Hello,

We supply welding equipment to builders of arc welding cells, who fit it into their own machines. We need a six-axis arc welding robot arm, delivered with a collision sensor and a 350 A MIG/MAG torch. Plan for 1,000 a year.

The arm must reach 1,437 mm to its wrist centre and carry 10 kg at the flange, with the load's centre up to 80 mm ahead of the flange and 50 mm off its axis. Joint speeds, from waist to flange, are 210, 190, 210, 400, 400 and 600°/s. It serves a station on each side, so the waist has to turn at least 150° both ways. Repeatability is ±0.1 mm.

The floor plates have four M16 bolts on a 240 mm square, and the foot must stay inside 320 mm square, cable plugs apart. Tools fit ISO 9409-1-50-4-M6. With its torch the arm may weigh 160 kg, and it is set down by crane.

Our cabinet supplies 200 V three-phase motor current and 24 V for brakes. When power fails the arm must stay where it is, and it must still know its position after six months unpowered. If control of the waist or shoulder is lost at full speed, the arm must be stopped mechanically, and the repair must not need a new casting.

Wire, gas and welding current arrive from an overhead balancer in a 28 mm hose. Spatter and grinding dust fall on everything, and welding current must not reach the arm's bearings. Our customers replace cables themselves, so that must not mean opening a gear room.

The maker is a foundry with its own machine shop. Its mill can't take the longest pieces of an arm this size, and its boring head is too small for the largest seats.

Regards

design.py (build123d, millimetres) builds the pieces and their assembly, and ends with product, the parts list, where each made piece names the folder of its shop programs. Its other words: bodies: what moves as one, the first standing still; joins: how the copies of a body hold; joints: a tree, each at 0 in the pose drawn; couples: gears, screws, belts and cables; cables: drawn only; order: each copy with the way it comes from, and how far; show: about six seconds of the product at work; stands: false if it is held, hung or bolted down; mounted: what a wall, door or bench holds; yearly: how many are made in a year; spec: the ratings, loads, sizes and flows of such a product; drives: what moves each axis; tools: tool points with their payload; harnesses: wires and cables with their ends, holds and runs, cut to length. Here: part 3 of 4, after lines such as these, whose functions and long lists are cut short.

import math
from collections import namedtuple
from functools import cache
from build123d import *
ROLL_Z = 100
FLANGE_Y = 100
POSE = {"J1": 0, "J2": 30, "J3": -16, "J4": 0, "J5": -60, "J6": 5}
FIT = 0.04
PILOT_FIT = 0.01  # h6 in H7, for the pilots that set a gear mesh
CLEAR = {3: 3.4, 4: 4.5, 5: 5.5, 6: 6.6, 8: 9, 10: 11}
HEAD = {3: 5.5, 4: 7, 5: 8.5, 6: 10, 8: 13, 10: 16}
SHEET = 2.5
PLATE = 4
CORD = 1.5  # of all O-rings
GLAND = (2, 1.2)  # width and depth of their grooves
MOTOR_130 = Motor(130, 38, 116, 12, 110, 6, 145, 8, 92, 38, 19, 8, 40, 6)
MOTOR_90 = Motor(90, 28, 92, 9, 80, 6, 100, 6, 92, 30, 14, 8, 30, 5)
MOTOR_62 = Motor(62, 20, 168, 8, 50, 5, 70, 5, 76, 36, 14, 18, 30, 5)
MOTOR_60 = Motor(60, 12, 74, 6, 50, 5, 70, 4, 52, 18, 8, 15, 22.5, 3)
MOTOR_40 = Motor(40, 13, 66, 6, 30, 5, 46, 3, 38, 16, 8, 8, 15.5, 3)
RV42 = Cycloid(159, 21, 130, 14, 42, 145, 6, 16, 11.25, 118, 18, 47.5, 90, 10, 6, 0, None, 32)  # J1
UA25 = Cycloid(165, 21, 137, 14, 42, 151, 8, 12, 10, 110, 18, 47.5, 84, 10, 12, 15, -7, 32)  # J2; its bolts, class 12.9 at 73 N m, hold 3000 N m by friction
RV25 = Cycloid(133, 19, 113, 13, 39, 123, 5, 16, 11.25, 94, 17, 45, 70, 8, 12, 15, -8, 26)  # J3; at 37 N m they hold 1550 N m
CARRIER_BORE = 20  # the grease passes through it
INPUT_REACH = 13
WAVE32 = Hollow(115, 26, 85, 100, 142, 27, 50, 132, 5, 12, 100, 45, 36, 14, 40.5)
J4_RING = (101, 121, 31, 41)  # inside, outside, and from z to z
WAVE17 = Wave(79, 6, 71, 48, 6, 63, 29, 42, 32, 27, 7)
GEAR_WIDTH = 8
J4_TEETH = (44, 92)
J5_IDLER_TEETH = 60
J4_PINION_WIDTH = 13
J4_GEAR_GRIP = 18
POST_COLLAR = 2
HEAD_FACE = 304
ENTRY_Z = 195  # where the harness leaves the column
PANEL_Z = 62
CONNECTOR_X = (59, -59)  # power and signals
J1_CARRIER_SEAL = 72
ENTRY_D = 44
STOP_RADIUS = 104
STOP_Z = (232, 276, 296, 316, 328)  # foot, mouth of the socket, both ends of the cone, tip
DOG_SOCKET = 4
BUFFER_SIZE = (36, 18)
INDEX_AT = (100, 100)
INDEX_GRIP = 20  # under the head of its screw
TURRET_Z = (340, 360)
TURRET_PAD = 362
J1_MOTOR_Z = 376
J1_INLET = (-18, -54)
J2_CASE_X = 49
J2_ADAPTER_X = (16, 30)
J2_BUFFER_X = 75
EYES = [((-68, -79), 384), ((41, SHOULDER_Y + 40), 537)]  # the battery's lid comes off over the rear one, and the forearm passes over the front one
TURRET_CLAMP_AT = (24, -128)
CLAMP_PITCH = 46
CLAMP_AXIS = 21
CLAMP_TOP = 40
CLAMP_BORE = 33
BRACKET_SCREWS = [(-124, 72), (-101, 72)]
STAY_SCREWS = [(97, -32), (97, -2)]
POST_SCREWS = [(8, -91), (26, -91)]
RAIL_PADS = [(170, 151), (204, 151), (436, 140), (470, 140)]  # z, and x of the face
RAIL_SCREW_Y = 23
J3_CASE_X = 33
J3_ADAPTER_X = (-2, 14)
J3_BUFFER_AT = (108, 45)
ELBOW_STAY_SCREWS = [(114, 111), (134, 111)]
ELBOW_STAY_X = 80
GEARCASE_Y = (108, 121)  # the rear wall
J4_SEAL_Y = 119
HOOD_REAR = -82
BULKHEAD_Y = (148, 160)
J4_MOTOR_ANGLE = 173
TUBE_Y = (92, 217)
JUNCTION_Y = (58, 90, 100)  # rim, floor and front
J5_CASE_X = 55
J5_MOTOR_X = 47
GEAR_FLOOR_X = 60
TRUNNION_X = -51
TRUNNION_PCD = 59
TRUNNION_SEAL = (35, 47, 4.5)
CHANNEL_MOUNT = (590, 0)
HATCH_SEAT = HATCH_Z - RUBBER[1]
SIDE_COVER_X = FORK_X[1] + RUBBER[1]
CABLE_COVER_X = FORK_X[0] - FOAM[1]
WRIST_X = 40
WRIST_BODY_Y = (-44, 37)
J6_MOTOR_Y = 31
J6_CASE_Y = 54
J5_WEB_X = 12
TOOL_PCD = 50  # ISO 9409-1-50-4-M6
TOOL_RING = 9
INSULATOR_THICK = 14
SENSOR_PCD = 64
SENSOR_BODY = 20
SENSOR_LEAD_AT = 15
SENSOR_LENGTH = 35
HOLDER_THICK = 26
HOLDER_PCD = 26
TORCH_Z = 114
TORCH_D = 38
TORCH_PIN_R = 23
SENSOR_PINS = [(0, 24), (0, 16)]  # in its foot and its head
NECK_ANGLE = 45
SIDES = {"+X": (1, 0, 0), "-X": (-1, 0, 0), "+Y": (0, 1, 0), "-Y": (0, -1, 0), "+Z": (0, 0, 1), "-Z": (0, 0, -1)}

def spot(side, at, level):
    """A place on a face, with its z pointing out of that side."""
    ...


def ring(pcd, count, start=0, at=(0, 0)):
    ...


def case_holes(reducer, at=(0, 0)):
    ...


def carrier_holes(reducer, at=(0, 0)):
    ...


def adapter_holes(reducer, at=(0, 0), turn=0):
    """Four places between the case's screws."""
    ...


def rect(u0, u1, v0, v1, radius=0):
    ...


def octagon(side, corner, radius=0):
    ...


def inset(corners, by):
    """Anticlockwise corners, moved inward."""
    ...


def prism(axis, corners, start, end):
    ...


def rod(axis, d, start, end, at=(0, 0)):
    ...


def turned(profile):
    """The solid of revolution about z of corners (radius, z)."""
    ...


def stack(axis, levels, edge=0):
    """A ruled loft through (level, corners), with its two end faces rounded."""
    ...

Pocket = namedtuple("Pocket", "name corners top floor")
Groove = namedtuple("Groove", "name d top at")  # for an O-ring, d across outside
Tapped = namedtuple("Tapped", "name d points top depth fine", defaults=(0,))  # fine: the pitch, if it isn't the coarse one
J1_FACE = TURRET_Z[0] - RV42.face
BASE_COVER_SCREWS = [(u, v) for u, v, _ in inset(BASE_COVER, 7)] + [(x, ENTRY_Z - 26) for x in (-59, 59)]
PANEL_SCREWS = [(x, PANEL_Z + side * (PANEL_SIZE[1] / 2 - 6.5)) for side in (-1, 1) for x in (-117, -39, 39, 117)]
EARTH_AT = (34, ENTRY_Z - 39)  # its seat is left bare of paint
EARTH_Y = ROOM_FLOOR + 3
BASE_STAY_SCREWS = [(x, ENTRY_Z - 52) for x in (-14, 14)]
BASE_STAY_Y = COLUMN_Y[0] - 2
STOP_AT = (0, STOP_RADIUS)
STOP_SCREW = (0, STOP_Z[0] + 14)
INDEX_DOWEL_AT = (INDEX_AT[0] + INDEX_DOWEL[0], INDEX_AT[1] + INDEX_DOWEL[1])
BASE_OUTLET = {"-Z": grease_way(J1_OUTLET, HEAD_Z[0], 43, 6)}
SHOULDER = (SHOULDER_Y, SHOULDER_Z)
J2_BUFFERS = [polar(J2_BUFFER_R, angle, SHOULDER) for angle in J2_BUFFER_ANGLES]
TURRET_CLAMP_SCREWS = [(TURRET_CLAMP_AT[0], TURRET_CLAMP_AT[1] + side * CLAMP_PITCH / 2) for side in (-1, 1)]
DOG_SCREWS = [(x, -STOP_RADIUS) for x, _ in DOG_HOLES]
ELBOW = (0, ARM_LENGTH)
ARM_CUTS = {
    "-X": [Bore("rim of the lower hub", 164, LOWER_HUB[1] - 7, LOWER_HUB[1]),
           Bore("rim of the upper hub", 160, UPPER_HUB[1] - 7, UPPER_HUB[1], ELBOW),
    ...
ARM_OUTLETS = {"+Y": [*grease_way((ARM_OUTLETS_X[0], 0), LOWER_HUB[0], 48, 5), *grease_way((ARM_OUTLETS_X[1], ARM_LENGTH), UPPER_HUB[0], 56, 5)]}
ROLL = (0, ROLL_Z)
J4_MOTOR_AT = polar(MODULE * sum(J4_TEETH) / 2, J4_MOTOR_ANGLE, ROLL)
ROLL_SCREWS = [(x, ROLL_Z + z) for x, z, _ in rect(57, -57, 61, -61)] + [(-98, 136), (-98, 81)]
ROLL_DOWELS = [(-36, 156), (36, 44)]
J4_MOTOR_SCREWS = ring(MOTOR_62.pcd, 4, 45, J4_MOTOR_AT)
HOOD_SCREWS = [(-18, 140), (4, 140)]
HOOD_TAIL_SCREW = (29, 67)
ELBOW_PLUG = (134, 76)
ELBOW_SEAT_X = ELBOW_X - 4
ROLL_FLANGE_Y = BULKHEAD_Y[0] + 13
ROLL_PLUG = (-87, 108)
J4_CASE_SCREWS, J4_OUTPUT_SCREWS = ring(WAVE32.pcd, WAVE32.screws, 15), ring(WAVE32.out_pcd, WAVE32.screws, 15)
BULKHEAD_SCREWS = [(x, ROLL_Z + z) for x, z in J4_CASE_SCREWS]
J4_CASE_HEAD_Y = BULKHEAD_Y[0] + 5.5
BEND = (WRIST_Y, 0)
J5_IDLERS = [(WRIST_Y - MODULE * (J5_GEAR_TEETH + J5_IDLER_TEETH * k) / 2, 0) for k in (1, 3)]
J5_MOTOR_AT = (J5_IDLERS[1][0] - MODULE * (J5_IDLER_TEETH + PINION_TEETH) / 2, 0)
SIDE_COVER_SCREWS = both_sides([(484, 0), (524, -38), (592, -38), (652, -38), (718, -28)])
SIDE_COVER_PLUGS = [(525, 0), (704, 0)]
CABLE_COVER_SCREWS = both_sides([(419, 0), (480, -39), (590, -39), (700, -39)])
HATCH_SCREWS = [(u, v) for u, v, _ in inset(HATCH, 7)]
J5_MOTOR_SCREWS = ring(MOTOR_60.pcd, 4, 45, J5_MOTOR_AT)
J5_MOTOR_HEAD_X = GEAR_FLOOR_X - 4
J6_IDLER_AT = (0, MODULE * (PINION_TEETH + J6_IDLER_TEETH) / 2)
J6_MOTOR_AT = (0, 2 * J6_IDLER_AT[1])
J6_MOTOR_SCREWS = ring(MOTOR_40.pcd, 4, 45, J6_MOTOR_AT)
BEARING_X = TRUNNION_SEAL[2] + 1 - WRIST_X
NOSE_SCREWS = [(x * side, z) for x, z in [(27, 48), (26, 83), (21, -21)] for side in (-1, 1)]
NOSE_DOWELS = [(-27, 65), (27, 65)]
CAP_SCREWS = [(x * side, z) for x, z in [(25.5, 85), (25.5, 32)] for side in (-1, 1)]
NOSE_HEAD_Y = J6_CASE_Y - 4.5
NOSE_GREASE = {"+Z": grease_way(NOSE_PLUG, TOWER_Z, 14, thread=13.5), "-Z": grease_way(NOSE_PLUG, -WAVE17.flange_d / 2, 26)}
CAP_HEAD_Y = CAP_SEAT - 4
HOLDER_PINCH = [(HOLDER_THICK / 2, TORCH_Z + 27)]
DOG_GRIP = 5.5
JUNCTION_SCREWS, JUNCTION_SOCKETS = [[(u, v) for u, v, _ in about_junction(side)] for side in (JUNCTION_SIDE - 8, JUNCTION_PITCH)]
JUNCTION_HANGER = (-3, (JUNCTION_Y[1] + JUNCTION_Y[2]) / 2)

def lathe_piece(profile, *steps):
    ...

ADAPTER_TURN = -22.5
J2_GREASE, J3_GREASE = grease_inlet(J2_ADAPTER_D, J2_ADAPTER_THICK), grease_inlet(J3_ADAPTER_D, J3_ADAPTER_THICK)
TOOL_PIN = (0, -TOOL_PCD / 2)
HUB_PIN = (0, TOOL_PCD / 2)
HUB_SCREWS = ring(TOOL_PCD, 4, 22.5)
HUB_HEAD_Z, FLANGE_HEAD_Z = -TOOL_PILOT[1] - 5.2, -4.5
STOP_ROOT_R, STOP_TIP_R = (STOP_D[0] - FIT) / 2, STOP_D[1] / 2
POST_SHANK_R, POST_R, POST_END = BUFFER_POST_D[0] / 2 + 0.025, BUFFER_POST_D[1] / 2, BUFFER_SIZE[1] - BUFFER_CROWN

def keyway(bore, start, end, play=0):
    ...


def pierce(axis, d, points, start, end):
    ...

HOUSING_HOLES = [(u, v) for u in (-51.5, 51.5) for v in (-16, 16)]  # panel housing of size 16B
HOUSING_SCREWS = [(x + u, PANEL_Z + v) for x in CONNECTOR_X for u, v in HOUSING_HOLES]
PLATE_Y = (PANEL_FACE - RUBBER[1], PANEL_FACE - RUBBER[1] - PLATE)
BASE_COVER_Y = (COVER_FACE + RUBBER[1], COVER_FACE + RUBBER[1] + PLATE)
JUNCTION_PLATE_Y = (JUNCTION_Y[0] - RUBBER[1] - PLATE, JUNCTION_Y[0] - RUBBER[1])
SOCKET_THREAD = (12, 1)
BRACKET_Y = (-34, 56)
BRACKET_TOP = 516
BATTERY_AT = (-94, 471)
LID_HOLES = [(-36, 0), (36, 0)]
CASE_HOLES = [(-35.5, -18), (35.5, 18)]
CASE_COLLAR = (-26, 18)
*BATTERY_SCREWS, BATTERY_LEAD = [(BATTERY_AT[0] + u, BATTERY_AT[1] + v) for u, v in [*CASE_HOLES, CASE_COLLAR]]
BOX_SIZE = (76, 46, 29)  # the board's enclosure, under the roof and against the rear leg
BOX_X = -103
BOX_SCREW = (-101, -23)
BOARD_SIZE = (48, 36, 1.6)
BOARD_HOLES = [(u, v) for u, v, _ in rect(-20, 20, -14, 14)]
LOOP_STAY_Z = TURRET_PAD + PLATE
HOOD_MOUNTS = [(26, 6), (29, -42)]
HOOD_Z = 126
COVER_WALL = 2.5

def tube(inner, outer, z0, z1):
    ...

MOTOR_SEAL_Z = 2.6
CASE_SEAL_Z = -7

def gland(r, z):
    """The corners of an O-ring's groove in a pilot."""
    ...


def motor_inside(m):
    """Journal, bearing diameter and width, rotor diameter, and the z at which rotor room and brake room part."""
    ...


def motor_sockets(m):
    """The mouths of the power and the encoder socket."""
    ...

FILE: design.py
def make_motor(m):
    journal, race, wide, rotor, split = motor_inside(m)
    pilot, (x, _, z) = (m.pilot - PILOT_FIT) / 2, motor_sockets(m)[0]
    with BuildPart() as motor:
        add(prism("Z", octagon(m.side, max(m.side // 14, 4)), -m.flange, 0))
        add(prism("Z", octagon(m.side - 2, m.corner - 0.5), -m.length, -m.flange))
        for z0, z1 in ((-m.length, split - 1), (split + 1, -m.flange - round(0.16 * m.length))):
            add(prism("Z", octagon(m.side, m.corner, 2), z0, z1))
        add(turned([(0, 0), (pilot, 0), *gland(pilot, MOTOR_SEAL_Z), (pilot, m.pilot_h - 0.5), (pilot - 0.5, m.pilot_h), (0, m.pilot_h)]))
        add(rod("X", 20, m.side / 2 - 1, x, (0, z)) if m.side > 60 else prism("X", rect(-8, 8, z - 4, z + 4), m.side / 2 - 1, x))
        add(turned([(0, m.pilot_h), (journal / 2 + 0.3, m.pilot_h), (journal / 2 + 0.3, 0), (race / 2, 0), (race / 2, -wide), (rotor / 2 + 0.5, -wide), (rotor / 2 + 0.5, split),
                    (0.4 * m.side, split), (0.4 * m.side, wide - m.length), (race / 2, wide - m.length), (race / 2, -m.length), (0, -m.length)]), mode=Mode.SUBTRACT)
        pierce("Z", m.screw if m is MOTOR_60 else CLEAR[m.screw], ring(m.pcd, 4, 45), -m.flange - 3, 0)
    return motor.part


def make_rotor(m):
    journal, _, wide, rotor, split = motor_inside(m)
    j, s, end = (journal - 0.06) / 2, (m.shaft - FIT / 2) / 2, 6 - m.length - m.cap_h
    with BuildPart() as shaft:
        add(turned([(0, end), (j, end), (j, split + 2), (rotor / 2, split + 2), (rotor / 2, -wide - 3), (j + 1.5, -wide - 3), (j + 1.5, -wide - 0.05), (j, -wide - 0.05),
                    (j, m.shoulder), (s, m.shoulder), (s, m.tip - 0.4), (s - 0.4, m.tip), (0, m.tip)]))
        add(keyway(m.shaft, m.shoulder + 0.5, m.tip - 1, FIT / 2))
        pierce("Z", m.end_screw, [(0, 0)], m.tip - 3 * m.end_screw, m.tip)
    return shaft.part


def make_motor_bearing(m):
    journal, race, wide, _, _ = motor_inside(m)
    return tube(journal, race, -wide, 0)


def make_brake(m):
    journal, _, wide, _, split = motor_inside(m)
    return tube(journal + 0.4, 0.8 * m.side, wide - m.length, split)


def make_encoder(m):
    return tube(motor_inside(m)[0] + 0.4, 0.6 * m.cap_d, 5 - m.length - m.cap_h, -m.length)


def make_encoder_cap(m):
    rim, (x, _, z), step = octagon(m.cap_d, round(0.29 * m.cap_d), m.cap_d // 6), motor_sockets(m)[1], -m.length - round(0.7 * m.cap_h)
    with BuildPart() as cap:
        add(stack("Z", [(step, inset(rim, 1)), (-m.length, rim)], 1))
        add(stack("Z", [(-m.length - m.cap_h, inset(rim, m.cap_d // 9)), (step + 3, inset(rim, m.cap_d // 14))], 1.5))
        add(rod("X", 15, m.cap_d / 2 - 3, x, (0, z)) if m.side > 60 else prism("X", rect(-5.5, 5.5, z - 3, z + 3), m.cap_d / 2 - 3, x))
        pierce("Z", 0.68 * m.cap_d, [(0, 0)], 2.5 - m.length - m.cap_h, -m.length)
        pierce("Z", HEAD[m.screw] + 1, ring(m.pcd, 4, 45), -m.length - m.cap_h, -m.length)
    return cap.part


# ================================================================ bought: reducers. z points from the input to the output
def race_places(rv):
    return -6, rv.nose - 18


def make_rv_case(rv):
    bore, s, f = rv.out_d / 2 + 1.5, (rv.spigot_d - PILOT_FIT) / 2, rv.flange_d / 2
    with BuildPart() as case:
        add(turned([(bore, -rv.spigot), (s - 0.8, -rv.spigot), (s, 0.8 - rv.spigot), *gland(s, CASE_SEAL_Z), (s, 0), (f, 0), (f, rv.flange),
                    (s, rv.flange), (s, rv.nose), (bore, rv.nose)]))
        pierce("Z", CLEAR[rv.screw], case_holes(rv), 0, rv.flange)
    return case.part


def make_rv_carrier(rv):
    r = (rv.out_d - FIT) / 2
    with BuildPart() as carrier:
        add(turned([(rv.gear_d / 2 + 1, -rv.rear), (r, -rv.rear), (r, rv.face - 0.5), (r - 0.5, rv.face), (0, rv.face), (0, 30), (rv.gear_d / 2 + 1, 30)]))
        for z, wide in [(z, 9) for z in race_places(rv)] + [(rv.nose - 6, 5)]:
            add(turned(rect(r - 4.01, r + 1, z - 0.03, z + wide + 0.03)), mode=Mode.SUBTRACT)
        pierce("Z", CARRIER_BORE, [(0, 0)], 0, rv.face)
        bolts = carrier_holes(rv)
        if rv.head_z is None:
            pierce("Z", rv.bolt, bolts, rv.face - 18, rv.face)
        else:
            pierce("Z", CLEAR[rv.bolt], bolts, -rv.rear, rv.face)
            pierce("Z", HEAD[rv.bolt] + 1.5, bolts, -rv.rear, rv.head_z)
    return carrier.part


def make_rv_bearing(rv):
    return tube(rv.out_d - 8, rv.out_d + 3, 0, 9)


def make_rv_seal(rv):
    return tube(rv.out_d - 8, rv.out_d + 3, rv.nose - 6, rv.nose - 1)

def make_input_gear(rv, m):
    """In the motor's coordinates."""
    r, end = rv.gear_d / 2, m.tip + INPUT_REACH
    with BuildPart() as gear:
        add(turned([(m.shaft / 2 + 0.4, m.shoulder), (r, m.shoulder), (r, m.tip + 3), (r - 5, m.tip + 3), (r - 5, end), (CLEAR[m.end_screw] / 2, end),
                    (CLEAR[m.end_screw] / 2, m.tip + 1), (m.shaft / 2, m.tip + 1), (m.shaft / 2, m.shoulder + 0.4)]))
        add(keyway(m.shaft, m.shoulder, m.tip), mode=Mode.SUBTRACT)
    return gear.part


def make_j4_case():
    w, (race, _, z0, z1) = WAVE32, J4_RING
    r, s, bore, race = w.case_d / 2, (w.spigot_d - PILOT_FIT) / 2, w.shaft_d / 2 + 0.02, race / 2
    with BuildPart() as case:
        add(turned([(bore, -7), (s - 0.5, -7), (s, -6.5), (s, 0), (r, 0), (r, w.case), (race + 4.5, w.case), (race + 4.5, z0), (race, z0), (race, z1), (race + 4.5, z1), (race + 4.5, z1 + 4),
                    (bore, z1 + 4), (bore, 19.1), (40, 19.1), (40, 5.9), (bore, 5.9)]))
        pierce("Z", w.screw, J4_CASE_SCREWS, 0, 12)
    return case.part


def make_j4_bearing():
    return tube(*J4_RING)


def make_j4_output():
    w, (_, race, z0, z1) = WAVE32, J4_RING
    pilot, race, bore = (w.pilot - FIT) / 2, race / 2 + 0.03, w.shaft_d / 2 + 0.5
    with BuildPart() as output:
        add(turned([(race - 4.5, w.out_from), (w.out_d / 2, w.out_from), (w.out_d / 2, w.face), (pilot, w.face), (pilot, w.face + 3.5), (pilot - 0.5, w.face + 4), (bore, w.face + 4), (bore, z1 + 5),
                    (race - 4.5, z1 + 5), (race - 4.5, z1 + 0.03), (race, z1 + 0.03), (race, z0 - 0.03), (race - 4.5, z0 - 0.03)]))
        pierce("Z", CLEAR[w.screw], J4_OUTPUT_SCREWS, w.out_from, w.face)
    return output.part


def make_j4_input():
    w, r = WAVE32, (WAVE32.shaft_d - FIT / 2) / 2
    with BuildPart() as shaft:
        add(turned([(w.bore / 2, -w.tail), (r, -w.tail), (r, 6), (39, 6), (39, 19), (r, 19), (r, w.face + 3), (w.bore / 2, w.face + 3)]))
        pierce("Z", 3, ring(w.shaft_pcd, 4), -w.tail, 9 - w.tail)
    return shaft.part


def make_wrist_case():
    w, s, b = WAVE17, (WAVE17.spigot_d - PILOT_FIT) / 2, (WAVE17.body_d - PILOT_FIT) / 2
    with BuildPart() as case:
        add(turned([(6.03, -w.spigot), (s - 0.5, -w.spigot), (s, 0.5 - w.spigot), (s, 0), (w.flange_d / 2, 0), (w.flange_d / 2, w.flange), (b, w.flange), (b, w.body - 0.5), (b - 0.5, w.body),
                    (21.5, w.body), (21.5, 26.03), (26.03, 26.03), (26.03, 19.97), (21.5, 19.97), (21.5, 3.9), (6.03, 3.9)]))
        pierce("Z", CLEAR[4], ring(w.pcd, 6), 0, w.flange)
    return case.part


def make_wrist_output():
    w, r = WAVE17, (WAVE17.out_d - FIT) / 2
    with BuildPart() as output:
        add(turned([(0, 15.1), (20.2, 15.1), (20.2, 6), (r, 6), (r, 20), (26, 20), (26, 26), (r, 26), (r, w.face - 0.4), (r - 0.4, w.face), (0, w.face)]))
        pierce("Z", 5, ring(w.out_pcd, 6), w.face - 11, w.face)
    return output.part


WAVE17_TIP = 0.5 - WAVE17.gear_from - GEAR_WIDTH


def make_wrist_input():
    s, z = 4 - FIT / 4, -WAVE17.gear_from
    with BuildPart() as shaft:
        add(turned([(0, WAVE17_TIP), (s - 0.4, WAVE17_TIP), (s, WAVE17_TIP + 0.4), (s, z), (6, z), (6, 4), (9, 4), (9, 6), (20, 6), (20, 13), (6, 13), (6, 15), (0, 15)]))
        add(keyway(8, WAVE17_TIP + 1, z - 0.5, FIT / 2))
        pierce("Z", 3, [(0, 0)], WAVE17_TIP, WAVE17_TIP + 9)
    return shaft.part


# ================================================================ bought: sensor and torch
def make_sensor_body():
    with BuildPart() as sensor:
        add(turned([(0, -3), (9.5, -3), (10 - FIT, -2.5), (10 - FIT, 0), (36, 0), (36, 7), (27, 7), (27, SENSOR_BODY - 1), (26, SENSOR_BODY), (0, SENSOR_BODY)]))
        pierce("Z", CLEAR[4], ring(SENSOR_PCD, 4), 0, 7)
        pierce("Z", 4 + FIT / 2, SENSOR_PINS[:1], 0, 6.5)
        add(rod("X", 7, 25, 28, (0, SENSOR_LEAD_AT)))
    return sensor.part


def make_sensor_head():
    with BuildPart() as head:
        add(turned([(0, SENSOR_BODY), (22, SENSOR_BODY), (22, SENSOR_BODY + 1), (26, SENSOR_BODY + 2), (26, SENSOR_LENGTH - 3), (21, SENSOR_LENGTH),
                    (6 - FIT / 2, SENSOR_LENGTH), (6 - FIT / 2, SENSOR_LENGTH + 3), (0, SENSOR_LENGTH + 3)]))
        pierce("Z", 5, ring(HOLDER_PCD, 4, 45), SENSOR_LENGTH - 11, SENSOR_LENGTH)
        pierce("Z", 4, SENSOR_PINS[1:], SENSOR_LENGTH - 6, SENSOR_LENGTH)
    return head.part


TORCH_BODY = (-24, 62)  # along the torch, from the holder's rear face
TORCH_TAIL = -90
NECK_START = 112
NECK_RADIUS = 130
NOZZLE_LENGTH = 78
NOZZLE = Pos(0, NECK_RADIUS, NECK_START) * Rot(-NECK_ANGLE, 0, 0) * Pos(0, -NECK_RADIUS, 14)


def make_torch_body():
    r, (z0, z1) = (TORCH_D - FIT) / 2, TORCH_BODY
    notch = Pocket("index notch", rect(-2 - FIT / 4, 2 + FIT / 4, TORCH_PIN_R - 3, 25), HOLDER_THICK, HOLDER_THICK + 7)
    return lathe_piece([(3, z0), (r - 1, z0), (r, z0 + 1), (r, HOLDER_THICK), (24, HOLDER_THICK), (24, z1), (3, z1)], {"-Z": [notch]})


def make_torch_guard():
    return lathe_piece([(3, TORCH_TAIL), (16, TORCH_TAIL), (18, TORCH_BODY[0]), (3, TORCH_BODY[0])])


def make_torch_neck():
    z = TORCH_BODY[1]
    with BuildPart() as neck:
        add(turned([(3, z), (25, z), (25, z + 14), (14, z + 26), (10, z + 40), (10, NECK_START), (3, NECK_START)]))
        with BuildSketch(Plane.XY.offset(NECK_START)):
            Circle(10)
            Circle(3, mode=Mode.SUBTRACT)
        revolve(axis=Axis((0, NECK_RADIUS, NECK_START), (-1, 0, 0)), revolution_arc=NECK_ANGLE)
        add(NOZZLE * turned(rect(3, 10, -14, 0)))
    return neck.part


def make_gas_nozzle():
    return lathe_piece([(4, 0), (12, 0), (12, 8), (11, 9), (11, 14), (13.5, 15), (13.5, 56), (9, NOZZLE_LENGTH), (7.5, NOZZLE_LENGTH), (11, 56), (10, 20), (4, 20)])


def make_contact_tip():
    return lathe_piece([(0.7, 0), (4, 0), (4, NOZZLE_LENGTH - 7), (2, NOZZLE_LENGTH - 1), (0.7, NOZZLE_LENGTH - 1)])


# ================================================================ bought: fittings and standard parts
CELL_X = (-24, -8, 8, 24)
CASE_DEEP = 17.5
BOX_WALL = 3
COLLAR_LENGTH = PLATE + BOX_WALL + 1  # the case's leads are potted in a collar, which goes on into the board's enclosure
COLLAR_D = (6, 11)  # the collar, and the hole for its grommet


def make_battery_case():
    with BuildPart() as case:
        add(prism("Z", rect(-41, 41, -37, 37, 5), 0, CASE_DEEP))
        add([prism("Z", rect(x - 7.45, x + 7.45, -25.15, 25.15), 2.5, CASE_DEEP) for x in CELL_X], mode=Mode.SUBTRACT)
        add(rod("Z", COLLAR_D[0], -COLLAR_LENGTH, 0, CASE_COLLAR))
        pierce("Z", CLEAR[3], CASE_HOLES, 0, 4)
        pierce("Z", 6.2, CASE_HOLES, 4, CASE_DEEP)
        pierce("Z", 4, LID_HOLES, CASE_DEEP - 8, CASE_DEEP)
    return case.part


def make_battery_lid():
    with BuildPart() as lid:
        add(prism("Z", rect(-41, 41, -37, 37, 5), CASE_DEEP, CASE_DEEP + 4))
        fillet(lid.faces().sort_by(Axis.Z)[-1].edges(), 2)
        pierce("Z", CLEAR[4], LID_HOLES, 0, 30)
    return lid.part


def make_cell():
    return lathe_piece([(0, 0), (6.75, 0), (7.15, 0.5), (7.15, 48.6), (6.75, 49.1), (2.55, 49.1), (2.55, 50.3), (0, 50.3)])


BOX_RIM = rect(-BOX_SIZE[0] / 2, BOX_SIZE[0] / 2, -BOX_SIZE[1] / 2, BOX_SIZE[1] / 2, 4.5)
BOX_LID_SCREWS = [(u, v) for u, v, _ in inset(BOX_RIM, 5)]
BOX_AT = (BRACKET_Y[0] + PLATE + BOX_SIZE[0] / 2, BRACKET_TOP - PLATE - BOX_SIZE[1] / 2)
BOX_THREAD = (BOX_SCREW[1] - BOX_AT[0], BOX_X - BOX_SCREW[0])
BOX_GLAND = (10, 20)
BOX_BOSS = 7
BOX_LID = 4
GLAND_THREAD = (12, 1.5)
BACKUP_D = 5.8


def make_board_box():
    _, wide, deep = BOX_SIZE
    with BuildPart() as box:
        add([prism("Z", BOX_RIM, 0, deep), prism("Z", BOX_RIM, -7, 0) & rod("Y", 10, -wide / 2, 9 - wide / 2, BOX_THREAD)])
        add([prism("Z", rect(-u, u, -v, v, 2), BOX_WALL, deep) for u, v in ((27, 20), (35, 13))], mode=Mode.SUBTRACT)
        add([rod("Z", 6.5, BOX_WALL, BOX_BOSS, at) for at in BOARD_HOLES])
        pierce("Z", 3, BOARD_HOLES, 1, BOX_BOSS)
        pierce("Z", 3, BOX_LID_SCREWS, deep - 8, deep)
        pierce("Y", 4, [BOX_THREAD], -wide / 2, 8 - wide / 2)
        pierce("Y", GLAND_THREAD[0], [BOX_GLAND], wide / 2 - BOX_WALL, wide / 2)
        pierce("X", COLLAR_D[1], [(BOX_AT[1] - BATTERY_LEAD[1], BOX_X - BATTERY_LEAD[0])], -40, -30)
    return box.part


def make_lead_grommet():
    bore, seat, lip = COLLAR_D[0] / 2 - 0.4, COLLAR_D[1] / 2 + 0.4, COLLAR_D[1] / 2 + 1.2
    return lathe_piece([(bore, -1), (lip, -1), (lip, 0), (seat, 0), (seat, BOX_WALL), (bore, BOX_WALL)])


def make_board_lid():
    with BuildPart() as lid:
        add(prism("Z", BOX_RIM, BOX_SIZE[2], BOX_SIZE[2] + BOX_LID))
        fillet(lid.faces().sort_by(Axis.Z)[-1].edges(), 1.5)
        pierce("Z", CLEAR[3], BOX_LID_SCREWS, 0, 50)
    return lid.part


def make_cable_gland():
    r, bore = GLAND_THREAD[0] / 2, BACKUP_D / 2
    with BuildPart() as fitting:
        add(turned([(bore, -6), (r, -6), (r, 7), (7, 7), (7, 19, 3), (bore, 19)]))
        add([prism("Z", ring(17.3, 6), z, z + 5) for z in (0, 7)])
        pierce("Z", BACKUP_D, [(0, 0)], 0, 19)
    return fitting.part


SOCKET_HEIGHT = 13


def make_wrist_socket():  # IEC 61076 M12
    with BuildPart() as socket:
        add([rod("Z", SOCKET_THREAD[0], -7, SOCKET_HEIGHT), prism("Z", ring(17.3, 6), 0, 3.5)])
        pierce("Z", 8.2, [(0, 0)], 4, SOCKET_HEIGHT)
    return socket.part


def make_base_connector():
    with BuildPart() as housing:
        add([prism("Z", rect(-56.5, 56.5, -21.5, 21.5, 4), 0, 4), prism("Z", rect(-46.5, 46.5, -21.5, 21.5, 5), 4, 28), prism("Z", rect(-42, 42, -17, 17, 2), -8, 0)])
        add(prism("Z", rect(-43, 43, -18, 18, 3), 16, 28), mode=Mode.SUBTRACT)
        pierce("Z", CLEAR[4], HOUSING_HOLES, 0, 4)
    return housing.part


def make_harness_clamp():
    with BuildPart() as clamp:
        add(prism("X", rect(-29, 29, 0, CLAMP_TOP), -11, 11))
        fillet(clamp.edges().filter_by(Axis.Z), 4)
        pierce("X", CLAMP_BORE, [(0, CLAMP_AXIS)], -11, 11)
        pierce("Z", CLEAR[6], [(0, -CLAMP_PITCH / 2), (0, CLAMP_PITCH / 2)], 0, CLAMP_TOP)
    return clamp.part


MOUNT_HEIGHT = 7


def make_tie_mount():
    with BuildPart() as saddle:
        add(prism("Z", rect(-7, 7, -4.5, 4.5, 2), 0, MOUNT_HEIGHT))
        add(prism("X", rect(-2.5, 2.5, 4, 5.8), -7, 7), mode=Mode.SUBTRACT)
        pierce("Z", CLEAR[3], [(0, 0)], 0, 2)
        pierce("Z", 6, [(0, 0)], 2, MOUNT_HEIGHT)
    return saddle.part


SADDLE_HEIGHT = 10


def make_tie_saddle():
    with BuildPart() as saddle:
        add(prism("Z", rect(-8, 8, -5, 5, 2), 0, SADDLE_HEIGHT))
        add(prism("X", rect(-2.5, 2.5, 7, 8.8), -8, 8), mode=Mode.SUBTRACT)
        pierce("Z", 4, [(0, 0)], 0, 6.5)
    return saddle.part


RUBBER_PRESS = 0.4  # on the diameter


def make_buffer():
    """A cap, stretched over its post: 9 mm of urethane lie before the steel."""
    r, height, bore = BUFFER_SIZE[0] / 2, BUFFER_SIZE[1], POST_R - RUBBER_PRESS / 2
    with BuildPart() as buffer:
        add(turned([(bore, 0), (r, 0, 1), (r, height, 3), (0, height), (0, POST_END), (bore, POST_END)]))
    return buffer.part


def make_lip_seal(shaft, seat, wide):  # DIN 3760, open toward +z
    s, r = shaft / 2, (seat + RUBBER_PRESS / 2) / 2
    return lathe_piece([(r, 0), (r, wide), (r - 1.5, wide), (r - 1.5, 1.2), (s + 2, 1.2), (s + 2, wide - 0.8), (s + 0.6, wide - 0.8), (s - RUBBER_PRESS / 2, wide - 2), (s + 0.6, 0)])


def make_liner(bore, length):
    """A slippery bush with rounded mouths, which keeps the wires off the metal."""
    r = (bore + FIT) / 2
    with BuildPart() as liner:
        add(turned([(r - 1, -length, 0.8), (r, -length), (r, 0), (r + 1.5, 0), (r + 1.5, 2), (r - 1, 2, 2)]))
    return liner.part


GROMMET_SQUEEZE = 1  # a side
ENTRY_LENGTH = 16
WRIST_BUNDLE_D = 7.5
BUSH_LENGTH = 12


def make_harness_seal():
    r, bore = ENTRY_D / 2 + GROMMET_SQUEEZE, CLAMP_BORE / 2
    return lathe_piece([(bore, -ENTRY_LENGTH), (r - 2, -ENTRY_LENGTH), (r, 3 - ENTRY_LENGTH), (r, 0), (r + 2, 0), (r + 2, 3), (bore, 3)])


def make_eyebolt():
    """DIN 580 M10."""
    with BuildPart() as eye:
        add(turned([(0, -17), (5, -17), (5, 0), (12.5, 0), (12.5, 4), (9, 7), (0, 7)]))
        with Locations(Plane.XZ.shift_origin((0, 0, 23))):
            Torus(17.5, 5)
    return eye.part


def make_grease_plug(d):
    r = d / 2
    with BuildPart() as plug:
        add(turned([(0, -d), (r, -d), (r, 0), (r + 1.5, 0), (r + 1.5, 2.5), (r + 1, 3), (0, 3)]))
        add(prism("Z", ring(0.58 * d, 6), 0.5, 3), mode=Mode.SUBTRACT)
    return plug.part


def make_set_screw(d, length):
    with BuildPart() as screw:
        add(turned([(0, -length), (0.38 * d, -length), (d / 2, 0.12 * d - length), (d / 2, 0), (0, 0)]))
        add(prism("Z", ring(0.58 * d, 6), -d / 2, 0), mode=Mode.SUBTRACT)
    return screw.part


def make_o_ring(outside):
    with BuildPart() as seal:
        Torus((outside - CORD) / 2, CORD / 2)
    return seal.part


def make_dowel(d):
    return lathe_piece([(0, 0), (d / 2 - 0.4, 0), (d / 2, 0.4), (d / 2, 11.6), (d / 2 - 0.4, 12), (0, 12)])


@cache
def make_screw(d, length, kind="cap"):
    r = HEAD[d] / 2
    head = {"cap": [(r, 0), (r, 0.9 * d), (0.9 * r, d)], "button": [(0.95 * d, 0), (0.95 * d, 0.08 * d), (0.86 * d, 0.22 * d), (0.38 * d, 0.55 * d)],
            "sems": [(1.7 * d, 0), (1.7 * d, 0.8), (r, 0.8), (r, d + 0.8)], "hex": [(d / 2, 0.7 * d)]}[kind]
    top = head[-1][1]
    with BuildPart() as screw:
        add(turned([(0, -length), (0.38 * d, -length), (d / 2, 0.12 * d - length), (d / 2, 0), *head, (0, top)]))
        if kind == "hex":
            add(prism("Z", ring(HEAD[d] / math.cos(math.pi / 6), 6), 0, top))
        else:
            add(prism("Z", ring(0.7 * d if kind == "button" else 0.9 * d, 6), 0.45 * top, top), mode=Mode.SUBTRACT)
    return screw.part


# ================================================================ where everything sits, in the order of assembly
FRAME = {"base": Location()}
FRAME["turret"] = Rot(0, 0, POSE["J1"])
FRAME["lower arm"] = FRAME["turret"] * Pos(0, *SHOULDER) * Rot(POSE["J2"], 0, 0)
FRAME["elbow"] = FRAME["lower arm"] * Pos(0, *ELBOW) * Rot(POSE["J3"], 0, 0)
FRAME["forearm"] = FRAME["elbow"] * Pos(0, 0, ROLL_Z) * Rot(0, POSE["J4"], 0)
FRAME["wrist"] = FRAME["forearm"] * Pos(0, *BEND) * Rot(POSE["J5"], 0, 0)
FRAME["flange"] = FRAME["wrist"] * Rot(0, POSE["J6"], 0)

J4_MESH = 180 - J4_MOTOR_ANGLE
MOTORS = {"J1": ("turret", MOTOR_90, spot("-Z", (0, 0), J1_MOTOR_Z) * Rot(0, 0, 180)),
          "J2": ("turret", MOTOR_130, spot("+X", SHOULDER, J2_ADAPTER_X[0]) * Rot(0, 0, 180)),
          "J3": ("elbow", MOTOR_90, spot("+X", (0, 0), J3_ADAPTER_X[0]) * Rot(0, 0, 180)),
          "J4": ("elbow", MOTOR_62, spot("+Y", J4_MOTOR_AT, GEARCASE_Y[0]) * Rot(0, 0, 180)),
          "J5": ("forearm", MOTOR_60, spot("+X", J5_MOTOR_AT, J5_MOTOR_X) * Rot(0, 0, 180)),
          "J6": ("wrist", MOTOR_40, spot("+Y", J6_MOTOR_AT, J6_MOTOR_Y) * Rot(0, 0, 90))}
ENCODER_CAPS = {axis: place * Rot(0, 0, {"J2": 90, "J3": 180, "J4": -90}.get(axis, 0)) for axis, (_, _, place) in MOTORS.items()}
J1_UNIT = spot("-Z", (0, 0), TURRET_Z[0])
J2_UNIT = spot("+X", SHOULDER, J2_CASE_X)
J3_UNIT = spot("+X", (0, 0), J3_CASE_X)
J4_UNIT = spot("+Y", ROLL, BULKHEAD_Y[1])
J5_UNIT = spot("-X", BEND, J5_CASE_X)
J6_UNIT = spot("+Y", (0, 0), J6_CASE_Y)
# Shafts that spin: the link that carries each, and its place, turned so that the teeth mesh.
SHAFTS = {**{f"{axis} rotor": (link, place * Rot(0, 0, {"J4": J4_MESH, "J5": 180}.get(axis, 0))) for axis, (link, _, place) in MOTORS.items()},
          "J4 input": ("elbow", J4_UNIT * Rot(0, 0, J4_MESH + 180 / J4_TEETH[1])),
          "J5 input": ("forearm", J5_UNIT),
          "J6 input": ("wrist", J6_UNIT * Rot(0, 0, 90)),
          "J5 front idler": ("forearm", spot("+X", J5_IDLERS[0], GEAR_FLOOR_X)),
          "J5 rear idler": ("forearm", spot("+X", J5_IDLERS[1], GEAR_FLOOR_X) * Rot(0, 0, 180 / J5_IDLER_TEETH)),
          "J6 idler": ("wrist", spot("+Y", J6_IDLER_AT, WRIST_BODY_Y[1]) * Rot(0, 0, 90))}
FRAME.update({shaft: FRAME[link] for shaft, (link, _) in SHAFTS.items()})
TOOL = spot("+Y", (0, 0), FLANGE_Y)
SENSOR = TOOL * Pos(0, 0, INSULATOR_THICK)
HOLDER_Y = FLANGE_Y + INSULATOR_THICK + SENSOR_LENGTH
TORCH = spot("+Y", (0, TORCH_Z), HOLDER_Y)
BATTERY = spot("-Y", BATTERY_AT, BRACKET_Y[0])
BOX = spot("-X", BOX_AT, BOX_X)
FLIP = Rot(180, 0, 0)

COPIES = {}  # name: (body, place)
JOINS = []


def point(body, *at):
    return [round(v, 3) for v in (FRAME[body] * Pos(*at)).position]


def way(body, *along):
    return [round(v, 6) for v in ((FRAME[body] * Pos(*along)).position - FRAME[body].position).normalized()]


def axis_of(place, sign=1):
    return tuple(Plane(place).z_dir * sign)


def fit(piece, body, *places):
    """Enters copies of a piece on a body, and gives their names."""
    names = []
    for place in places or [Location()]:
        names.append(f"{piece}-{len(named(piece)) + 1}")
        COPIES[names[-1]] = body, FRAME[body] * place
    return names


def named(piece, body=None):
    return [name for name, (on, _) in COPIES.items() if name.rpartition("-")[0] == piece and body in (None, on)]


def copies(piece, shape):
    return [COPIES[name][1] * shape for name in named(piece)]


def put(names, body, side, travel=80):
    return {"put": names, "from": way(body, *SIDES.get(side, side)), "travel": travel}


def mount(piece, body, side, *places, travel=80, join=None):
    names = fit(piece, body, *places)
    JOINS.extend([name, *join] for name in names if join)
    return put(names, body, side, travel)


SCREW_KINDS = {"cap": "Screw", "button": "Button screw", "sems": "Washer screw", "hex": "Hex bolt"}
SCREWS = {}


def screws_at(d, length, body, places, kind="cap", travel=0):
    piece = f"{SCREW_KINDS[kind]} M{d}x{length}"
    SCREWS[piece] = d, length, kind
    return mount(piece, body, axis_of(places[0]), *places, travel=travel or length + 12)


def screws(d, length, body, side, points, level, kind="cap", travel=0):
    return screws_at(d, length, body, [spot(side, at, level) for at in points], kind, travel)


def group(name, steps, body, side, travel):
    return [{"group": name, "steps": steps}, put(["@" + name], body, side, travel)]


def o_ring(seat, body, place):
    return {"put": fit(f"O-ring {seat}", body, place), "in_place": "opened"}


def motor(axis):
    link, m, place = MOTORS[axis]
    rear = place * Pos(0, 0, motor_inside(m)[2] - m.length)
    unit = [name for part in ("Motor", "Brake", "Encoder") for name in fit(f"{part} {m.side}", link, place)] + fit(f"Encoder cap {m.side}", link, ENCODER_CAPS[axis])
    unit += fit(f"Motor bearing {m.side}", link, place, rear) + fit(f"Rotor {m.side}", f"{axis} rotor", SHAFTS[f"{axis} rotor"][1])
    return [{"put": unit}, o_ring(m.pilot, link, place * Pos(0, 0, MOTOR_SEAL_Z))]


def geared_motor(axis):
    link, m, place = MOTORS[axis]
    steps = [*motor(axis), mount(f"{axis} input gear", f"{axis} rotor", axis_of(place), place),
             screws_at(m.end_screw, 25, f"{axis} rotor", [place * Pos(0, 0, m.tip + INPUT_REACH)])]
    heads = [place * Pos(*at, -m.flange) * FLIP for at in ring(m.pcd, 4, 45)]
    return [*group(f"{axis} motor", steps, link, axis_of(place, -1), 200), screws_at(m.screw, 25 if m is MOTOR_130 else 18, link, heads, travel=m.length + m.cap_h + 20)]


def reducer(axis, rv, link, place, carrier_body, carrier_place):
    unit = (fit(f"{axis} reducer case", link, place) + fit(f"{axis} main bearing", link, *[place * Pos(0, 0, z) for z in race_places(rv)])
            + fit(f"{axis} lip seal", link, place) + fit(f"{axis} carrier", carrier_body, carrier_place))
    heads = [place * Pos(*at, rv.flange) for at in case_holes(rv)]
    return [*group(f"{axis} reducer", [{"put": unit}, o_ring(rv.spigot_d, link, place * Pos(0, 0, CASE_SEAL_Z))], link, axis_of(place), 90),
            screws_at(rv.screw, 30, link, heads)]


def taper_plugs(body, ways, place=Location()):
    seats = [place * spot(side, cut.points[0], cut.top) * Pos(0, 0, -0.5) for side, cuts in ways.items() for cut in cuts if isinstance(cut, Tapped)]
    return [mount("Taper plug", body, axis_of(seat), seat, travel=20) for seat in seats]


def dowel(body, host, *places):
    """places: the mouths of their holes."""
    return mount("Dowel 4", body, axis_of(places[0]), *[place * Pos(0, 0, -6) for place in places], join=(host, "press"))


def adapter(piece, link, seat, ways, rv, unit):
    place = seat * Rot(0, 0, ADAPTER_TURN)
    return [o_ring(rv.spigot_d, link, unit * Pos(0, 0, -rv.spigot - CORD)),
            *group(piece, [{"put": fit(piece, link, place)}, *taper_plugs(link, ways, place)], link, "-X", 80)]


def buffers(body, housing, *places):
    posts = mount("Buffer post", body, "+X", *places, join=(housing, "press"))
    return [posts, *[mount("Buffer", body, "+X", place, join=(post, "press")) for place, post in zip(places, posts["put"])]]


def keyed_gear(piece, shaft, start, width, sign, screw):
    """A gear against the shoulder of its shaft, held by an end screw."""
    place = SHAFTS[shaft][1] * Pos(0, 0, start) * (FLIP if sign < 0 else Location())
    return [mount(piece, shaft, axis_of(place), place, travel=50), screws_at(*screw, shaft, [place * Pos(0, 0, width)], "sems")]


def idler(piece, shaft, housing):
    link, place = SHAFTS[shaft]
    seat, out = place * Pos(0, 0, POST_COLLAR), axis_of(place)
    post = mount("Idler post", link, out, place, travel=40, join=(housing, "press"))
    gear, outer, inner = fit(piece, shaft, seat), fit("Idler bearing outer", shaft, seat), fit("Idler bearing inner", link, seat)
    JOINS.append([*outer, *gear, "press"])
    return [post, *group(shaft, [{"put": gear}, put(outer + inner, link, axis_of(place, -1), 20)], link, out, 40),
            screws_at(5, 8, link, [seat * Pos(0, 0, 7)], "button")]


def tie_mount(body, place):
    return [mount("Tie mount", body, axis_of(place), place, travel=100), screws_at(3, 8, body, [place * Pos(0, 0, 2)], "button", 100)]


def wrist_unit(axis, link, place, output_body, output_place):
    return {"put": fit("Wrist reducer case", link, place) + fit("Wrist reducer output", output_body, output_place)
            + fit("Wrist wave generator", f"{axis} input", SHAFTS[f"{axis} input"][1])}


def wrist_steps():
    return [{"put": fit("Wrist body", "wrist")},
            *group("J6 motor", [*motor("J6"), *keyed_gear("Wrist pinion", "J6 rotor", MOTOR_40.shoulder, GEAR_WIDTH, 1, (3, 8))], "wrist", "-Y", 130),
            screws(3, 12, "wrist", "-Y", J6_MOTOR_SCREWS, J6_MOTOR_Y - MOTOR_40.flange, travel=110),
            *idler("J6 idler", "J6 idler", "Wrist body-1"),
            dowel("wrist", "Wrist body-1", *[spot("+Y", at, WRIST_BODY_Y[1]) for at in NOSE_DOWELS]),
            mount("Wrist nose", "wrist", "+Y"),
            screws(4, 20, "wrist", "+Y", NOSE_SCREWS, NOSE_HEAD_Y),
            *taper_plugs("wrist", NOSE_GREASE),
            *group("J6 reducer", [wrist_unit("J6", "wrist", J6_UNIT, "flange", J6_UNIT),
                                  *keyed_gear("Wrist pinion", "J6 input", -WAVE17.gear_from, GEAR_WIDTH, -1, (3, 8))], "wrist", "+Y", 50),
            screws(4, 12, "wrist", "+Y", ring(WAVE17.pcd, 6), J6_CASE_Y + WAVE17.flange),
            mount("Flange hub", "flange", "+Y", TOOL),
            screws(5, 10, "flange", "+Y", ring(WAVE17.out_pcd, 6), FLANGE_Y + HUB_HEAD_Z),
            dowel("flange", "Flange hub-1", TOOL * Pos(*HUB_PIN, -TOOL_RING)),
            mount("Tool flange", "flange", "+Y", TOOL),
            screws_at(4, 10, "flange", [TOOL * Pos(*at, FLANGE_HEAD_Z) for at in HUB_SCREWS])]


def trunnion_steps():
    place = spot("+X", BEND, TRUNNION_X)
    inner, outer = fit("Trunnion bearing inner", "forearm", spot("+X", BEND, BEARING_X)), fit("Trunnion bearing outer", "wrist", spot("+X", (0, 0), BEARING_X))
    JOINS.append([*outer, "Wrist body-1", "press"])
    return [put(inner + outer, "forearm", "-X", 60),
            mount("Trunnion seal", "wrist", "-X", spot("-X", (0, 0), TRUNNION_SEAL[2] - WRIST_X), join=("Wrist body-1", "press")),
            mount("Trunnion", "forearm", "-X", place),
            mount("Trunnion liner", "forearm", "-X", spot("-X", BEND, TRUNNION_X - 4), join=("Trunnion-1", "press"))]


def forearm_steps():
    return [{"put": fit("Forearm", "forearm")},
            *group("wrist", wrist_steps(), "forearm", "+Y", 200),
            *group("J5 reducer", [wrist_unit("J5", "forearm", J5_UNIT, "wrist", spot("-X", (0, 0), J5_CASE_X)),
                                  *keyed_gear("J5 gear", "J5 input", -WAVE17.gear_from, GEAR_WIDTH, -1, (3, 8))], "forearm", "+X", 70),
            screws(4, 12, "forearm", "+X", ring(WAVE17.pcd, 6, 0, BEND), J5_CASE_X),
            screws(5, 20, "wrist", "-X", ring(WAVE17.out_pcd, 6), J5_WEB_X, travel=110),
            *tie_mount("forearm", spot("-X", CHANNEL_MOUNT, TRUNNION_X) * Rot(0, 0, 90)),
            *trunnion_steps(),
            screws(4, 12, "forearm", "-X", ring(TRUNNION_PCD, 4, 45, BEND), TRUNNION_X - 4),
            *group("J5 motor", motor("J5"), "forearm", "-X", 150),
            screws(4, 16, "forearm", "+X", J5_MOTOR_SCREWS, J5_MOTOR_HEAD_X),
            *keyed_gear("Wrist pinion", "J5 rotor", MOTOR_60.shoulder, GEAR_WIDTH, 1, (3, 8)),
            *idler("J5 idler", "J5 front idler", "Forearm-1"),
            *idler("J5 idler", "J5 rear idler", "Forearm-1"),
            mount("Side gasket", "forearm", "+X"),
            mount("Side cover", "forearm", "+X"),
            screws(4, 12, "forearm", "+X", SIDE_COVER_SCREWS, SIDE_COVER_X + PLATE),
            mount("Grease plug 4", "forearm", "+X", *[spot("+X", at, SIDE_COVER_X + PLATE) for at in SIDE_COVER_PLUGS]),
            put(fit("J4 reducer case", "elbow", J4_UNIT) + fit("J4 cross roller ring", "elbow", J4_UNIT) + fit("J4 wave generator", "J4 input", SHAFTS["J4 input"][1])
                + fit("J4 reducer output", "forearm", spot("+Y", (0, 0), BULKHEAD_Y[1])), "forearm", "-Y"),
            screws(WAVE32.screw, 35, "forearm", "-Y", J4_OUTPUT_SCREWS, BULKHEAD_Y[1] + WAVE32.out_from),
            mount("Roll housing", "elbow", "-Y"),
            screws(WAVE32.screw, 16, "elbow", "-Y", BULKHEAD_SCREWS, J4_CASE_HEAD_Y),
            mount("J4 gear", "J4 input", "-Y", J4_GEAR),
            screws_at(3, 25, "J4 input", [J4_GEAR * Pos(*at) * FLIP for at in ring(WAVE32.shaft_pcd, 4)])]


def bracket_steps():
    return [{"put": fit("Battery bracket", "turret")},
            *group("board box", [{"put": fit("Board box", "turret", BOX)},
                                 mount("Lead grommet", "turret", "-Y", spot("+Y", BATTERY_LEAD, BRACKET_Y[0] + PLATE), travel=10, join=("Board box-1", "press"))], "turret", (-1, 0.05, 0), 80),
            screws(4, 10, "turret", "+Z", [BOX_SCREW], BRACKET_TOP),
            mount("Battery board", "turret", "-X", BOX * Pos(0, 0, BOX_BOSS)),
            screws_at(3, 6, "turret", [BOX * Pos(*at, BOX_BOSS + BOARD_SIZE[2]) for at in BOARD_HOLES], travel=50),
            mount("Cable gland", "turret", "-Z", BOX_OUTLET, travel=20)]


def junction_steps():
    """The wrist's contacts go into their sockets while the plate is held off the box; their tails then coil up inside."""
    rear = JUNCTION_PLATE_Y[0]
    plate = [{"put": fit("Socket plate", "elbow")}, *[mount(f"Wrist {kind} socket", "elbow", "-Y", spot("-Y", at, rear), travel=30) for (_, kind), at in WRIST_SOCKETS.items()]]
    return [mount("Tube bush", "elbow", "-Y", spot("+Y", ROLL, JUNCTION_Y[1]), travel=60, join=("Cable tube-1", "press")),
            mount("Junction gasket", "elbow", "-Y", travel=30),
            *group("socket plate", plate, "elbow", "-Y", 45),
            screws(3, 12, "elbow", "-Y", JUNCTION_SCREWS, rear)]


def panel_steps():
    """The tails are drawn out through the panel's window for their contacts, and their spare length is then laid in the plinth."""
    power, signal = [spot("-Y", (x, PANEL_Z), PLATE_Y[1]) for x in CONNECTOR_X]
    panel = [{"put": fit("Connector plate", "base")}, mount("Base connector", "base", "-Y", power), mount("Signal connector", "base", "-Y", signal),
             screws(4, 8, "base", "-Y", HOUSING_SCREWS, PLATE_Y[1] - 4)]
    return [mount("Panel gasket", "base", "-Y"),
            *group("panel", panel, "base", "-Y", 80),
            screws(4, 12, "base", "-Y", PANEL_SCREWS, PLATE_Y[1]),
            mount("Base gasket", "base", "+Y"),
            mount("Base cover", "base", "+Y"),
            screws(4, 12, "base", "+Y", BASE_COVER_SCREWS, BASE_COVER_Y[1])]


WRIST_SOCKETS = dict(zip([("J5", "encoder"), ("J5", "power"), ("J6", "power"), ("J6", "encoder")], JUNCTION_SOCKETS))
BOX_OUTLET = BOX * spot("+Y", BOX_GLAND, BOX_SIZE[1] / 2)
J4_GEAR = SHAFTS["J4 input"][1] * Pos(0, 0, -WAVE32.tail - J4_GEAR_GRIP)
# Screws in shafts, reducers and stops, and those through the wall of a closed room, are set with threadlocker; the joint faces of the J4, J5 and J6 gear cases get flange sealant
ORDER = [
    {"put": fit("Base", "base")},
    mount("Stop post", "base", "+Z", Pos(*STOP_AT, STOP_Z[1]), travel=100),
    mount("Set screw", "base", "+Y", spot("+Y", STOP_SCREW, STOP_RADIUS + STOP_ROOT_R + 20), travel=40),
    dowel("base", "Base-1", Pos(*INDEX_DOWEL_AT, HEAD_FACE)),
    mount("Index block", "base", "+Z", Pos(*INDEX_AT, HEAD_FACE)),
    screws(8, 30, "base", "+Z", [INDEX_AT], HEAD_FACE + INDEX_GRIP),
    *taper_plugs("base", BASE_OUTLET),
    o_ring(J1_CARRIER_SEAL, "base", Pos(0, 0, J1_FACE - GLAND[1] + CORD / 2)),

    *group("turret", [{"put": fit("Turret", "turret")},
                      *reducer("J1", RV42, "turret", J1_UNIT, "base", J1_UNIT),
                      mount("Stop dog", "turret", "-Z", spot("-Z", (0, -STOP_RADIUS), TURRET_Z[0] + DOG_SOCKET)),
                      screws(8, 20, "turret", "-Z", DOG_SCREWS, TURRET_Z[0] + DOG_SOCKET - DOG_GRIP)], "base", "+Z", 80),
    screws(10, 50, "base", "-Z", carrier_holes(RV42), J1_FACE - 35),
    *reducer("J2", UA25, "turret", J2_UNIT, "lower arm", spot("+X", (0, 0), J2_CASE_X)),
    *buffers("turret", "Turret-1", *[spot("+X", at, J2_BUFFER_X) for at in J2_BUFFERS]),
    *group("lower arm", [{"put": fit("Lower arm", "lower arm")},
                         *taper_plugs("lower arm", ARM_OUTLETS),
                         *[o_ring(cut.d, "lower arm", spot("+X", cut.at, cut.top + GLAND[1] - CORD / 2)) for cut in ARM_CUTS["-X"] if isinstance(cut, Groove)]], "lower arm", "+X", 80),
    screws(10, 70, "lower arm", "-X", carrier_holes(UA25), J2_CASE_X + UA25.head_z),
    *adapter("J2 adapter", "turret", spot("+X", SHOULDER, J2_ADAPTER_X[0]), J2_GREASE, UA25, J2_UNIT),
    screws(6, 16, "turret", "-X", adapter_holes(UA25, SHOULDER), J2_ADAPTER_X[0] + 7),
    *geared_motor("J2"),
    mount("Grease plug 8", "turret", "+Z", Pos(*J1_INLET, J1_MOTOR_Z)),
    *geared_motor("J1"),
    mount("Eyebolt", "turret", "+Z", *[Pos(*at, z) * Rot(0, 0, turn) for (at, z), turn in zip(EYES, (0, 90))]),
    *group("elbow", [{"put": fit("Elbow housing", "elbow")},
                     mount("Cable tube", "elbow", "+Y", spot("+Y", ROLL, J4_SEAL_Y), join=("Elbow housing-1", "press")),
                     mount("Tube liner", "elbow", "+Y", spot("+Y", ROLL, TUBE_Y[1]), travel=30, join=("Cable tube-1", "press")),
                     mount("J4 lip seal", "elbow", "+Y", spot("+Y", ROLL, J4_SEAL_Y), travel=100, join=("Elbow housing-1", "press")),
                     mount("Junction box", "elbow", "-Y", travel=30, join=("Cable tube-1", "press")),
                     *reducer("J3", RV25, "elbow", J3_UNIT, "lower arm", spot("+X", ELBOW, J3_CASE_X)),
                     *buffers("elbow", "Elbow housing-1", spot("+X", J3_BUFFER_AT, ELBOW_SEAT_X)),
                     mount("Grease plug 8", "elbow", "+X", spot("+X", ELBOW_PLUG, ELBOW_SEAT_X))], "elbow", "-X", 80),
    screws(8, 65, "lower arm", "-X", carrier_holes(RV25, ELBOW), J3_CASE_X + RV25.head_z),
    *adapter("J3 adapter", "elbow", spot("+X", (0, 0), J3_ADAPTER_X[0]), J3_GREASE, RV25, J3_UNIT),
    screws(5, 20, "elbow", "-X", adapter_holes(RV25), J3_ADAPTER_X[0] + 6),
    *geared_motor("J3"),
    *group("J4 motor", motor("J4"), "elbow", "-Y", 60),
    screws(5, 16, "elbow", "-Y", J4_MOTOR_SCREWS, GEARCASE_Y[0] - MOTOR_62.flange, travel=240),
    *keyed_gear("J4 pinion", "J4 rotor", MOTOR_62.shoulder, J4_PINION_WIDTH, 1, (5, 12)),
    dowel("elbow", "Elbow housing-1", *[spot("+Y", at, BULKHEAD_Y[0]) for at in ROLL_DOWELS]),
    *group("forearm", forearm_steps(), "elbow", "+Y", 110),
    screws(6, 25, "elbow", "+Y", ROLL_SCREWS, ROLL_FLANGE_Y, travel=100),
    mount("Grease plug 8", "elbow", "+Y", spot("+Y", ROLL_PLUG, ROLL_FLANGE_Y)),
    mount("Harness seal", "base", "-Y", spot("-Y", (0, ENTRY_Z), BASE_STAY_Y), travel=30, join=("Base-1", "press")),
    mount("Base stay", "base", "-Y", travel=30),
    screws(6, 12, "base", "-Y", BASE_STAY_SCREWS, BASE_STAY_Y - SHEET),
    *group("battery bracket", bracket_steps(), "turret", "+Z", 200),
    mount("Turret stay", "turret", "+Z", travel=20),
    mount("Cable post", "turret", "+Z"),
    screws(6, 12, "turret", "+Z", BRACKET_SCREWS + POST_SCREWS, TURRET_PAD + PLATE, travel=200),
    screws(6, 12, "turret", "+Z", STAY_SCREWS, TURRET_PAD + SHEET),
    mount("Loop stay", "turret", "+Z"),
    mount("Harness clamp", "turret", "+Z", Pos(*TURRET_CLAMP_AT, LOOP_STAY_Z)),  # drawn shut: it is closed and screwed down once the harness lies in it
    screws(6, 55, "turret", "+Z", TURRET_CLAMP_SCREWS, LOOP_STAY_Z + CLAMP_TOP),
    mount("Battery case", "turret", "-Y", BATTERY, travel=30),
    screws(3, 8, "turret", "-Y", BATTERY_SCREWS, BRACKET_Y[0] - 4, travel=30),
    mount("Cell", "turret", "-Y", *[BATTERY * Pos(x, 0, 9.65) * Rot(90 * (-1) ** k, 0, 0) * Pos(0, 0, -25.15) for k, x in enumerate(CELL_X)]),
    mount("Battery lid", "turret", "-Y", BATTERY),
    screws_at(4, 10, "turret", [BATTERY * Pos(*at, CASE_DEEP + 4) for at in LID_HOLES]),
    mount("Cable rail", "lower arm", "+X"),
    screws_at(5, 12, "lower arm", [spot("+X", (side * RAIL_SCREW_Y, z), x + SHEET) for z, x in RAIL_PADS for side in (-1, 1)]),
    mount("Elbow stay", "elbow", "+X", travel=30),
    screws(5, 12, "elbow", "+X", ELBOW_STAY_SCREWS, ELBOW_STAY_X + PLATE),
    # The arm's and the wrist's harness are laid here, while every room that they end in is open.
    EARTH_SCREW := screws(6, 10, "base", "+Y", [EARTH_AT], EARTH_Y + 1, travel=100),
    *panel_steps(),
    *junction_steps(),
    mount("Board lid", "turret", "-X", BOX),
    screws_at(3, 10, "turret", [BOX * Pos(*at, BOX_SIZE[2] + BOX_LID) for at in BOX_LID_SCREWS]),
    *group("hood", [{"put": fit("Elbow hood", "elbow")},
                    mount("Tie saddle", "elbow", "-Z", *[Pos(*at, HOOD_Z - SHEET) * FLIP for at in HOOD_MOUNTS]),
                    screws(4, 8, "elbow", "+Z", HOOD_MOUNTS, HOOD_Z)], "elbow", "+Z", 80),
    screws(4, 8, "elbow", "+Z", [JUNCTION_HANGER], HOOD_Z),
    screws(5, 10, "elbow", "-Y", HOOD_SCREWS, GEARCASE_Y[0] - SHEET),
    screws(5, 10, "elbow", "-Y", [HOOD_TAIL_SCREW], HOOD_REAR),
    mount("Hatch gasket", "forearm", "-Z"),
    mount("Hatch", "forearm", "-Z"),
    screws(4, 8, "forearm", "-Z", HATCH_SCREWS, HATCH_SEAT - SHEET, "hex"),
    mount("Cable gasket", "forearm", "-X"),
    mount("Cable cover", "forearm", "-X"),
    screws(4, 10, "forearm", "-X", CABLE_COVER_SCREWS, CABLE_COVER_X - COVER_WALL),
    mount("Cap gasket", "wrist", "-Y"),
    mount("Wrist cap", "wrist", "-Y"),
    screws(3, 10, "wrist", "-Y", CAP_SCREWS, CAP_HEAD_Y),
    mount("Dowel 6", "flange", "+Y", TOOL * Pos(*TOOL_PIN, -6), join=("Tool flange-1", "press")),
    mount("Insulator", "flange", "+Y", TOOL),
    mount("Washer", "flange", "+Y", *[spot("+Y", at, FLANGE_Y + 6) for at in ring(TOOL_PCD, 4, 45)]),
    screws(6, 16, "flange", "+Y", ring(TOOL_PCD, 4, 45), FLANGE_Y + 7.6, "button"),  # low heads, 3 mm of air from the sensor
    dowel("flange", "Insulator-1", SENSOR * Pos(*SENSOR_PINS[0])),
    put(fit("Sensor body", "flange", SENSOR) + fit("Sensor head", "flange", SENSOR), "flange", "+Y"),
    screws(4, 16, "flange", "+Y", ring(SENSOR_PCD, 4), FLANGE_Y + INSULATOR_THICK + 7),
    dowel("flange", "Sensor head-1", SENSOR * Pos(*SENSOR_PINS[1], SENSOR_LENGTH)),
    mount("Torch holder", "flange", "+Y", Pos(0, HOLDER_Y, 0)),
    screws(5, 25, "flange", "+Y", ring(HOLDER_PCD, 4, 45), HOLDER_Y + HOLDER_THICK - 9),
    dowel("flange", "Torch holder-1", TORCH * Pos(0, TORCH_PIN_R, HOLDER_THICK)),
    put([name for piece in ("Torch body", "Torch guard", "Torch neck") for name in fit(piece, "flange", TORCH)]
        + fit("Gas nozzle", "flange", TORCH * NOZZLE) + fit("Contact tip", "flange", TORCH * NOZZLE), "flange", "+Y", 140),
    screws_at(6, 35, "flange", [Pos(0, HOLDER_Y, 0) * spot("+X", HOLDER_PINCH[0], 19)])]
JOINS.append(["Torch body-1", "Torch holder-1", "clamp"])


# ================================================================ wiring
# The cabinet is left out; its lines arrive at the base's two connectors, one for power and one for signals.
#   200 V three-phase, one servo amplifier an axis: 5, 7, 5, 2.5, 2 and 1 A without end, three times that at peak; cores U, V, W and PE of each power cable
#   24 V, 0.6 A from each amplifier's brake output; cores BK+ and BK- of each power cable
#   5 V, 0.15 A and one serial pair from each amplifier to its encoder; the pair is twisted and screened all the way, with a pole for its screen in every plug
#   6 V, 50 uA an encoder, from the four cells through the battery board; it joins each encoder cable at the signal connector
# The stop buttons open the cabinet's contactors: the 200 V and the 24 V fall, and the springs close all six brakes.
POWER = {"J1": (1.5, 5), "J2": (1.5, 7), "J3": (1.5, 5), "J4": (0.75, 2.5), "J5": (0.75, 2), "J6": (0.75, 1)}  # mm2, amps
CABLE_D = {1.5: 9.5, 0.75: 7.6}
WRIST_AXES = ("J5", "J6")
TRUNK_R = 17
ARM_BUNDLE_R = 12.5
SLEEVE = "grey braid"


def power_cores(axis):
    """In the order of the pins."""
    amps = POWER[axis][1]
    return [(f"{axis}_U", "red", amps), (f"{axis}_V", "white", amps), (f"{axis}_W", "black", amps), (f"{axis}_BK+", "brown", 0.6), (f"{axis}_BK-", "grey", 0.6), ("PE", "green-yellow", 0)]


def signal_cores(axis):
    return [("+5V", "red", 0.15), ("0V", "black", 0.15), (f"{axis}_SD+", "yellow", 0.02), (f"{axis}_SD-", "green", 0.02), (f"{axis}_BAT", "orange", 0.01), ("GND", "blue", 0.01),
            (f"{axis}_SCREEN", "screen", 0)]


def place(body, at, **ways):
    return {"at": point(body, *at), **{word: way(body, *along) for word, along in ways.items()}}


def lead(body, *points):
    return [point(body, *at) for at in points]


def tie(copy, at, along):
    return {"tie": copy, **place(COPIES[copy][0], at, along=along)}
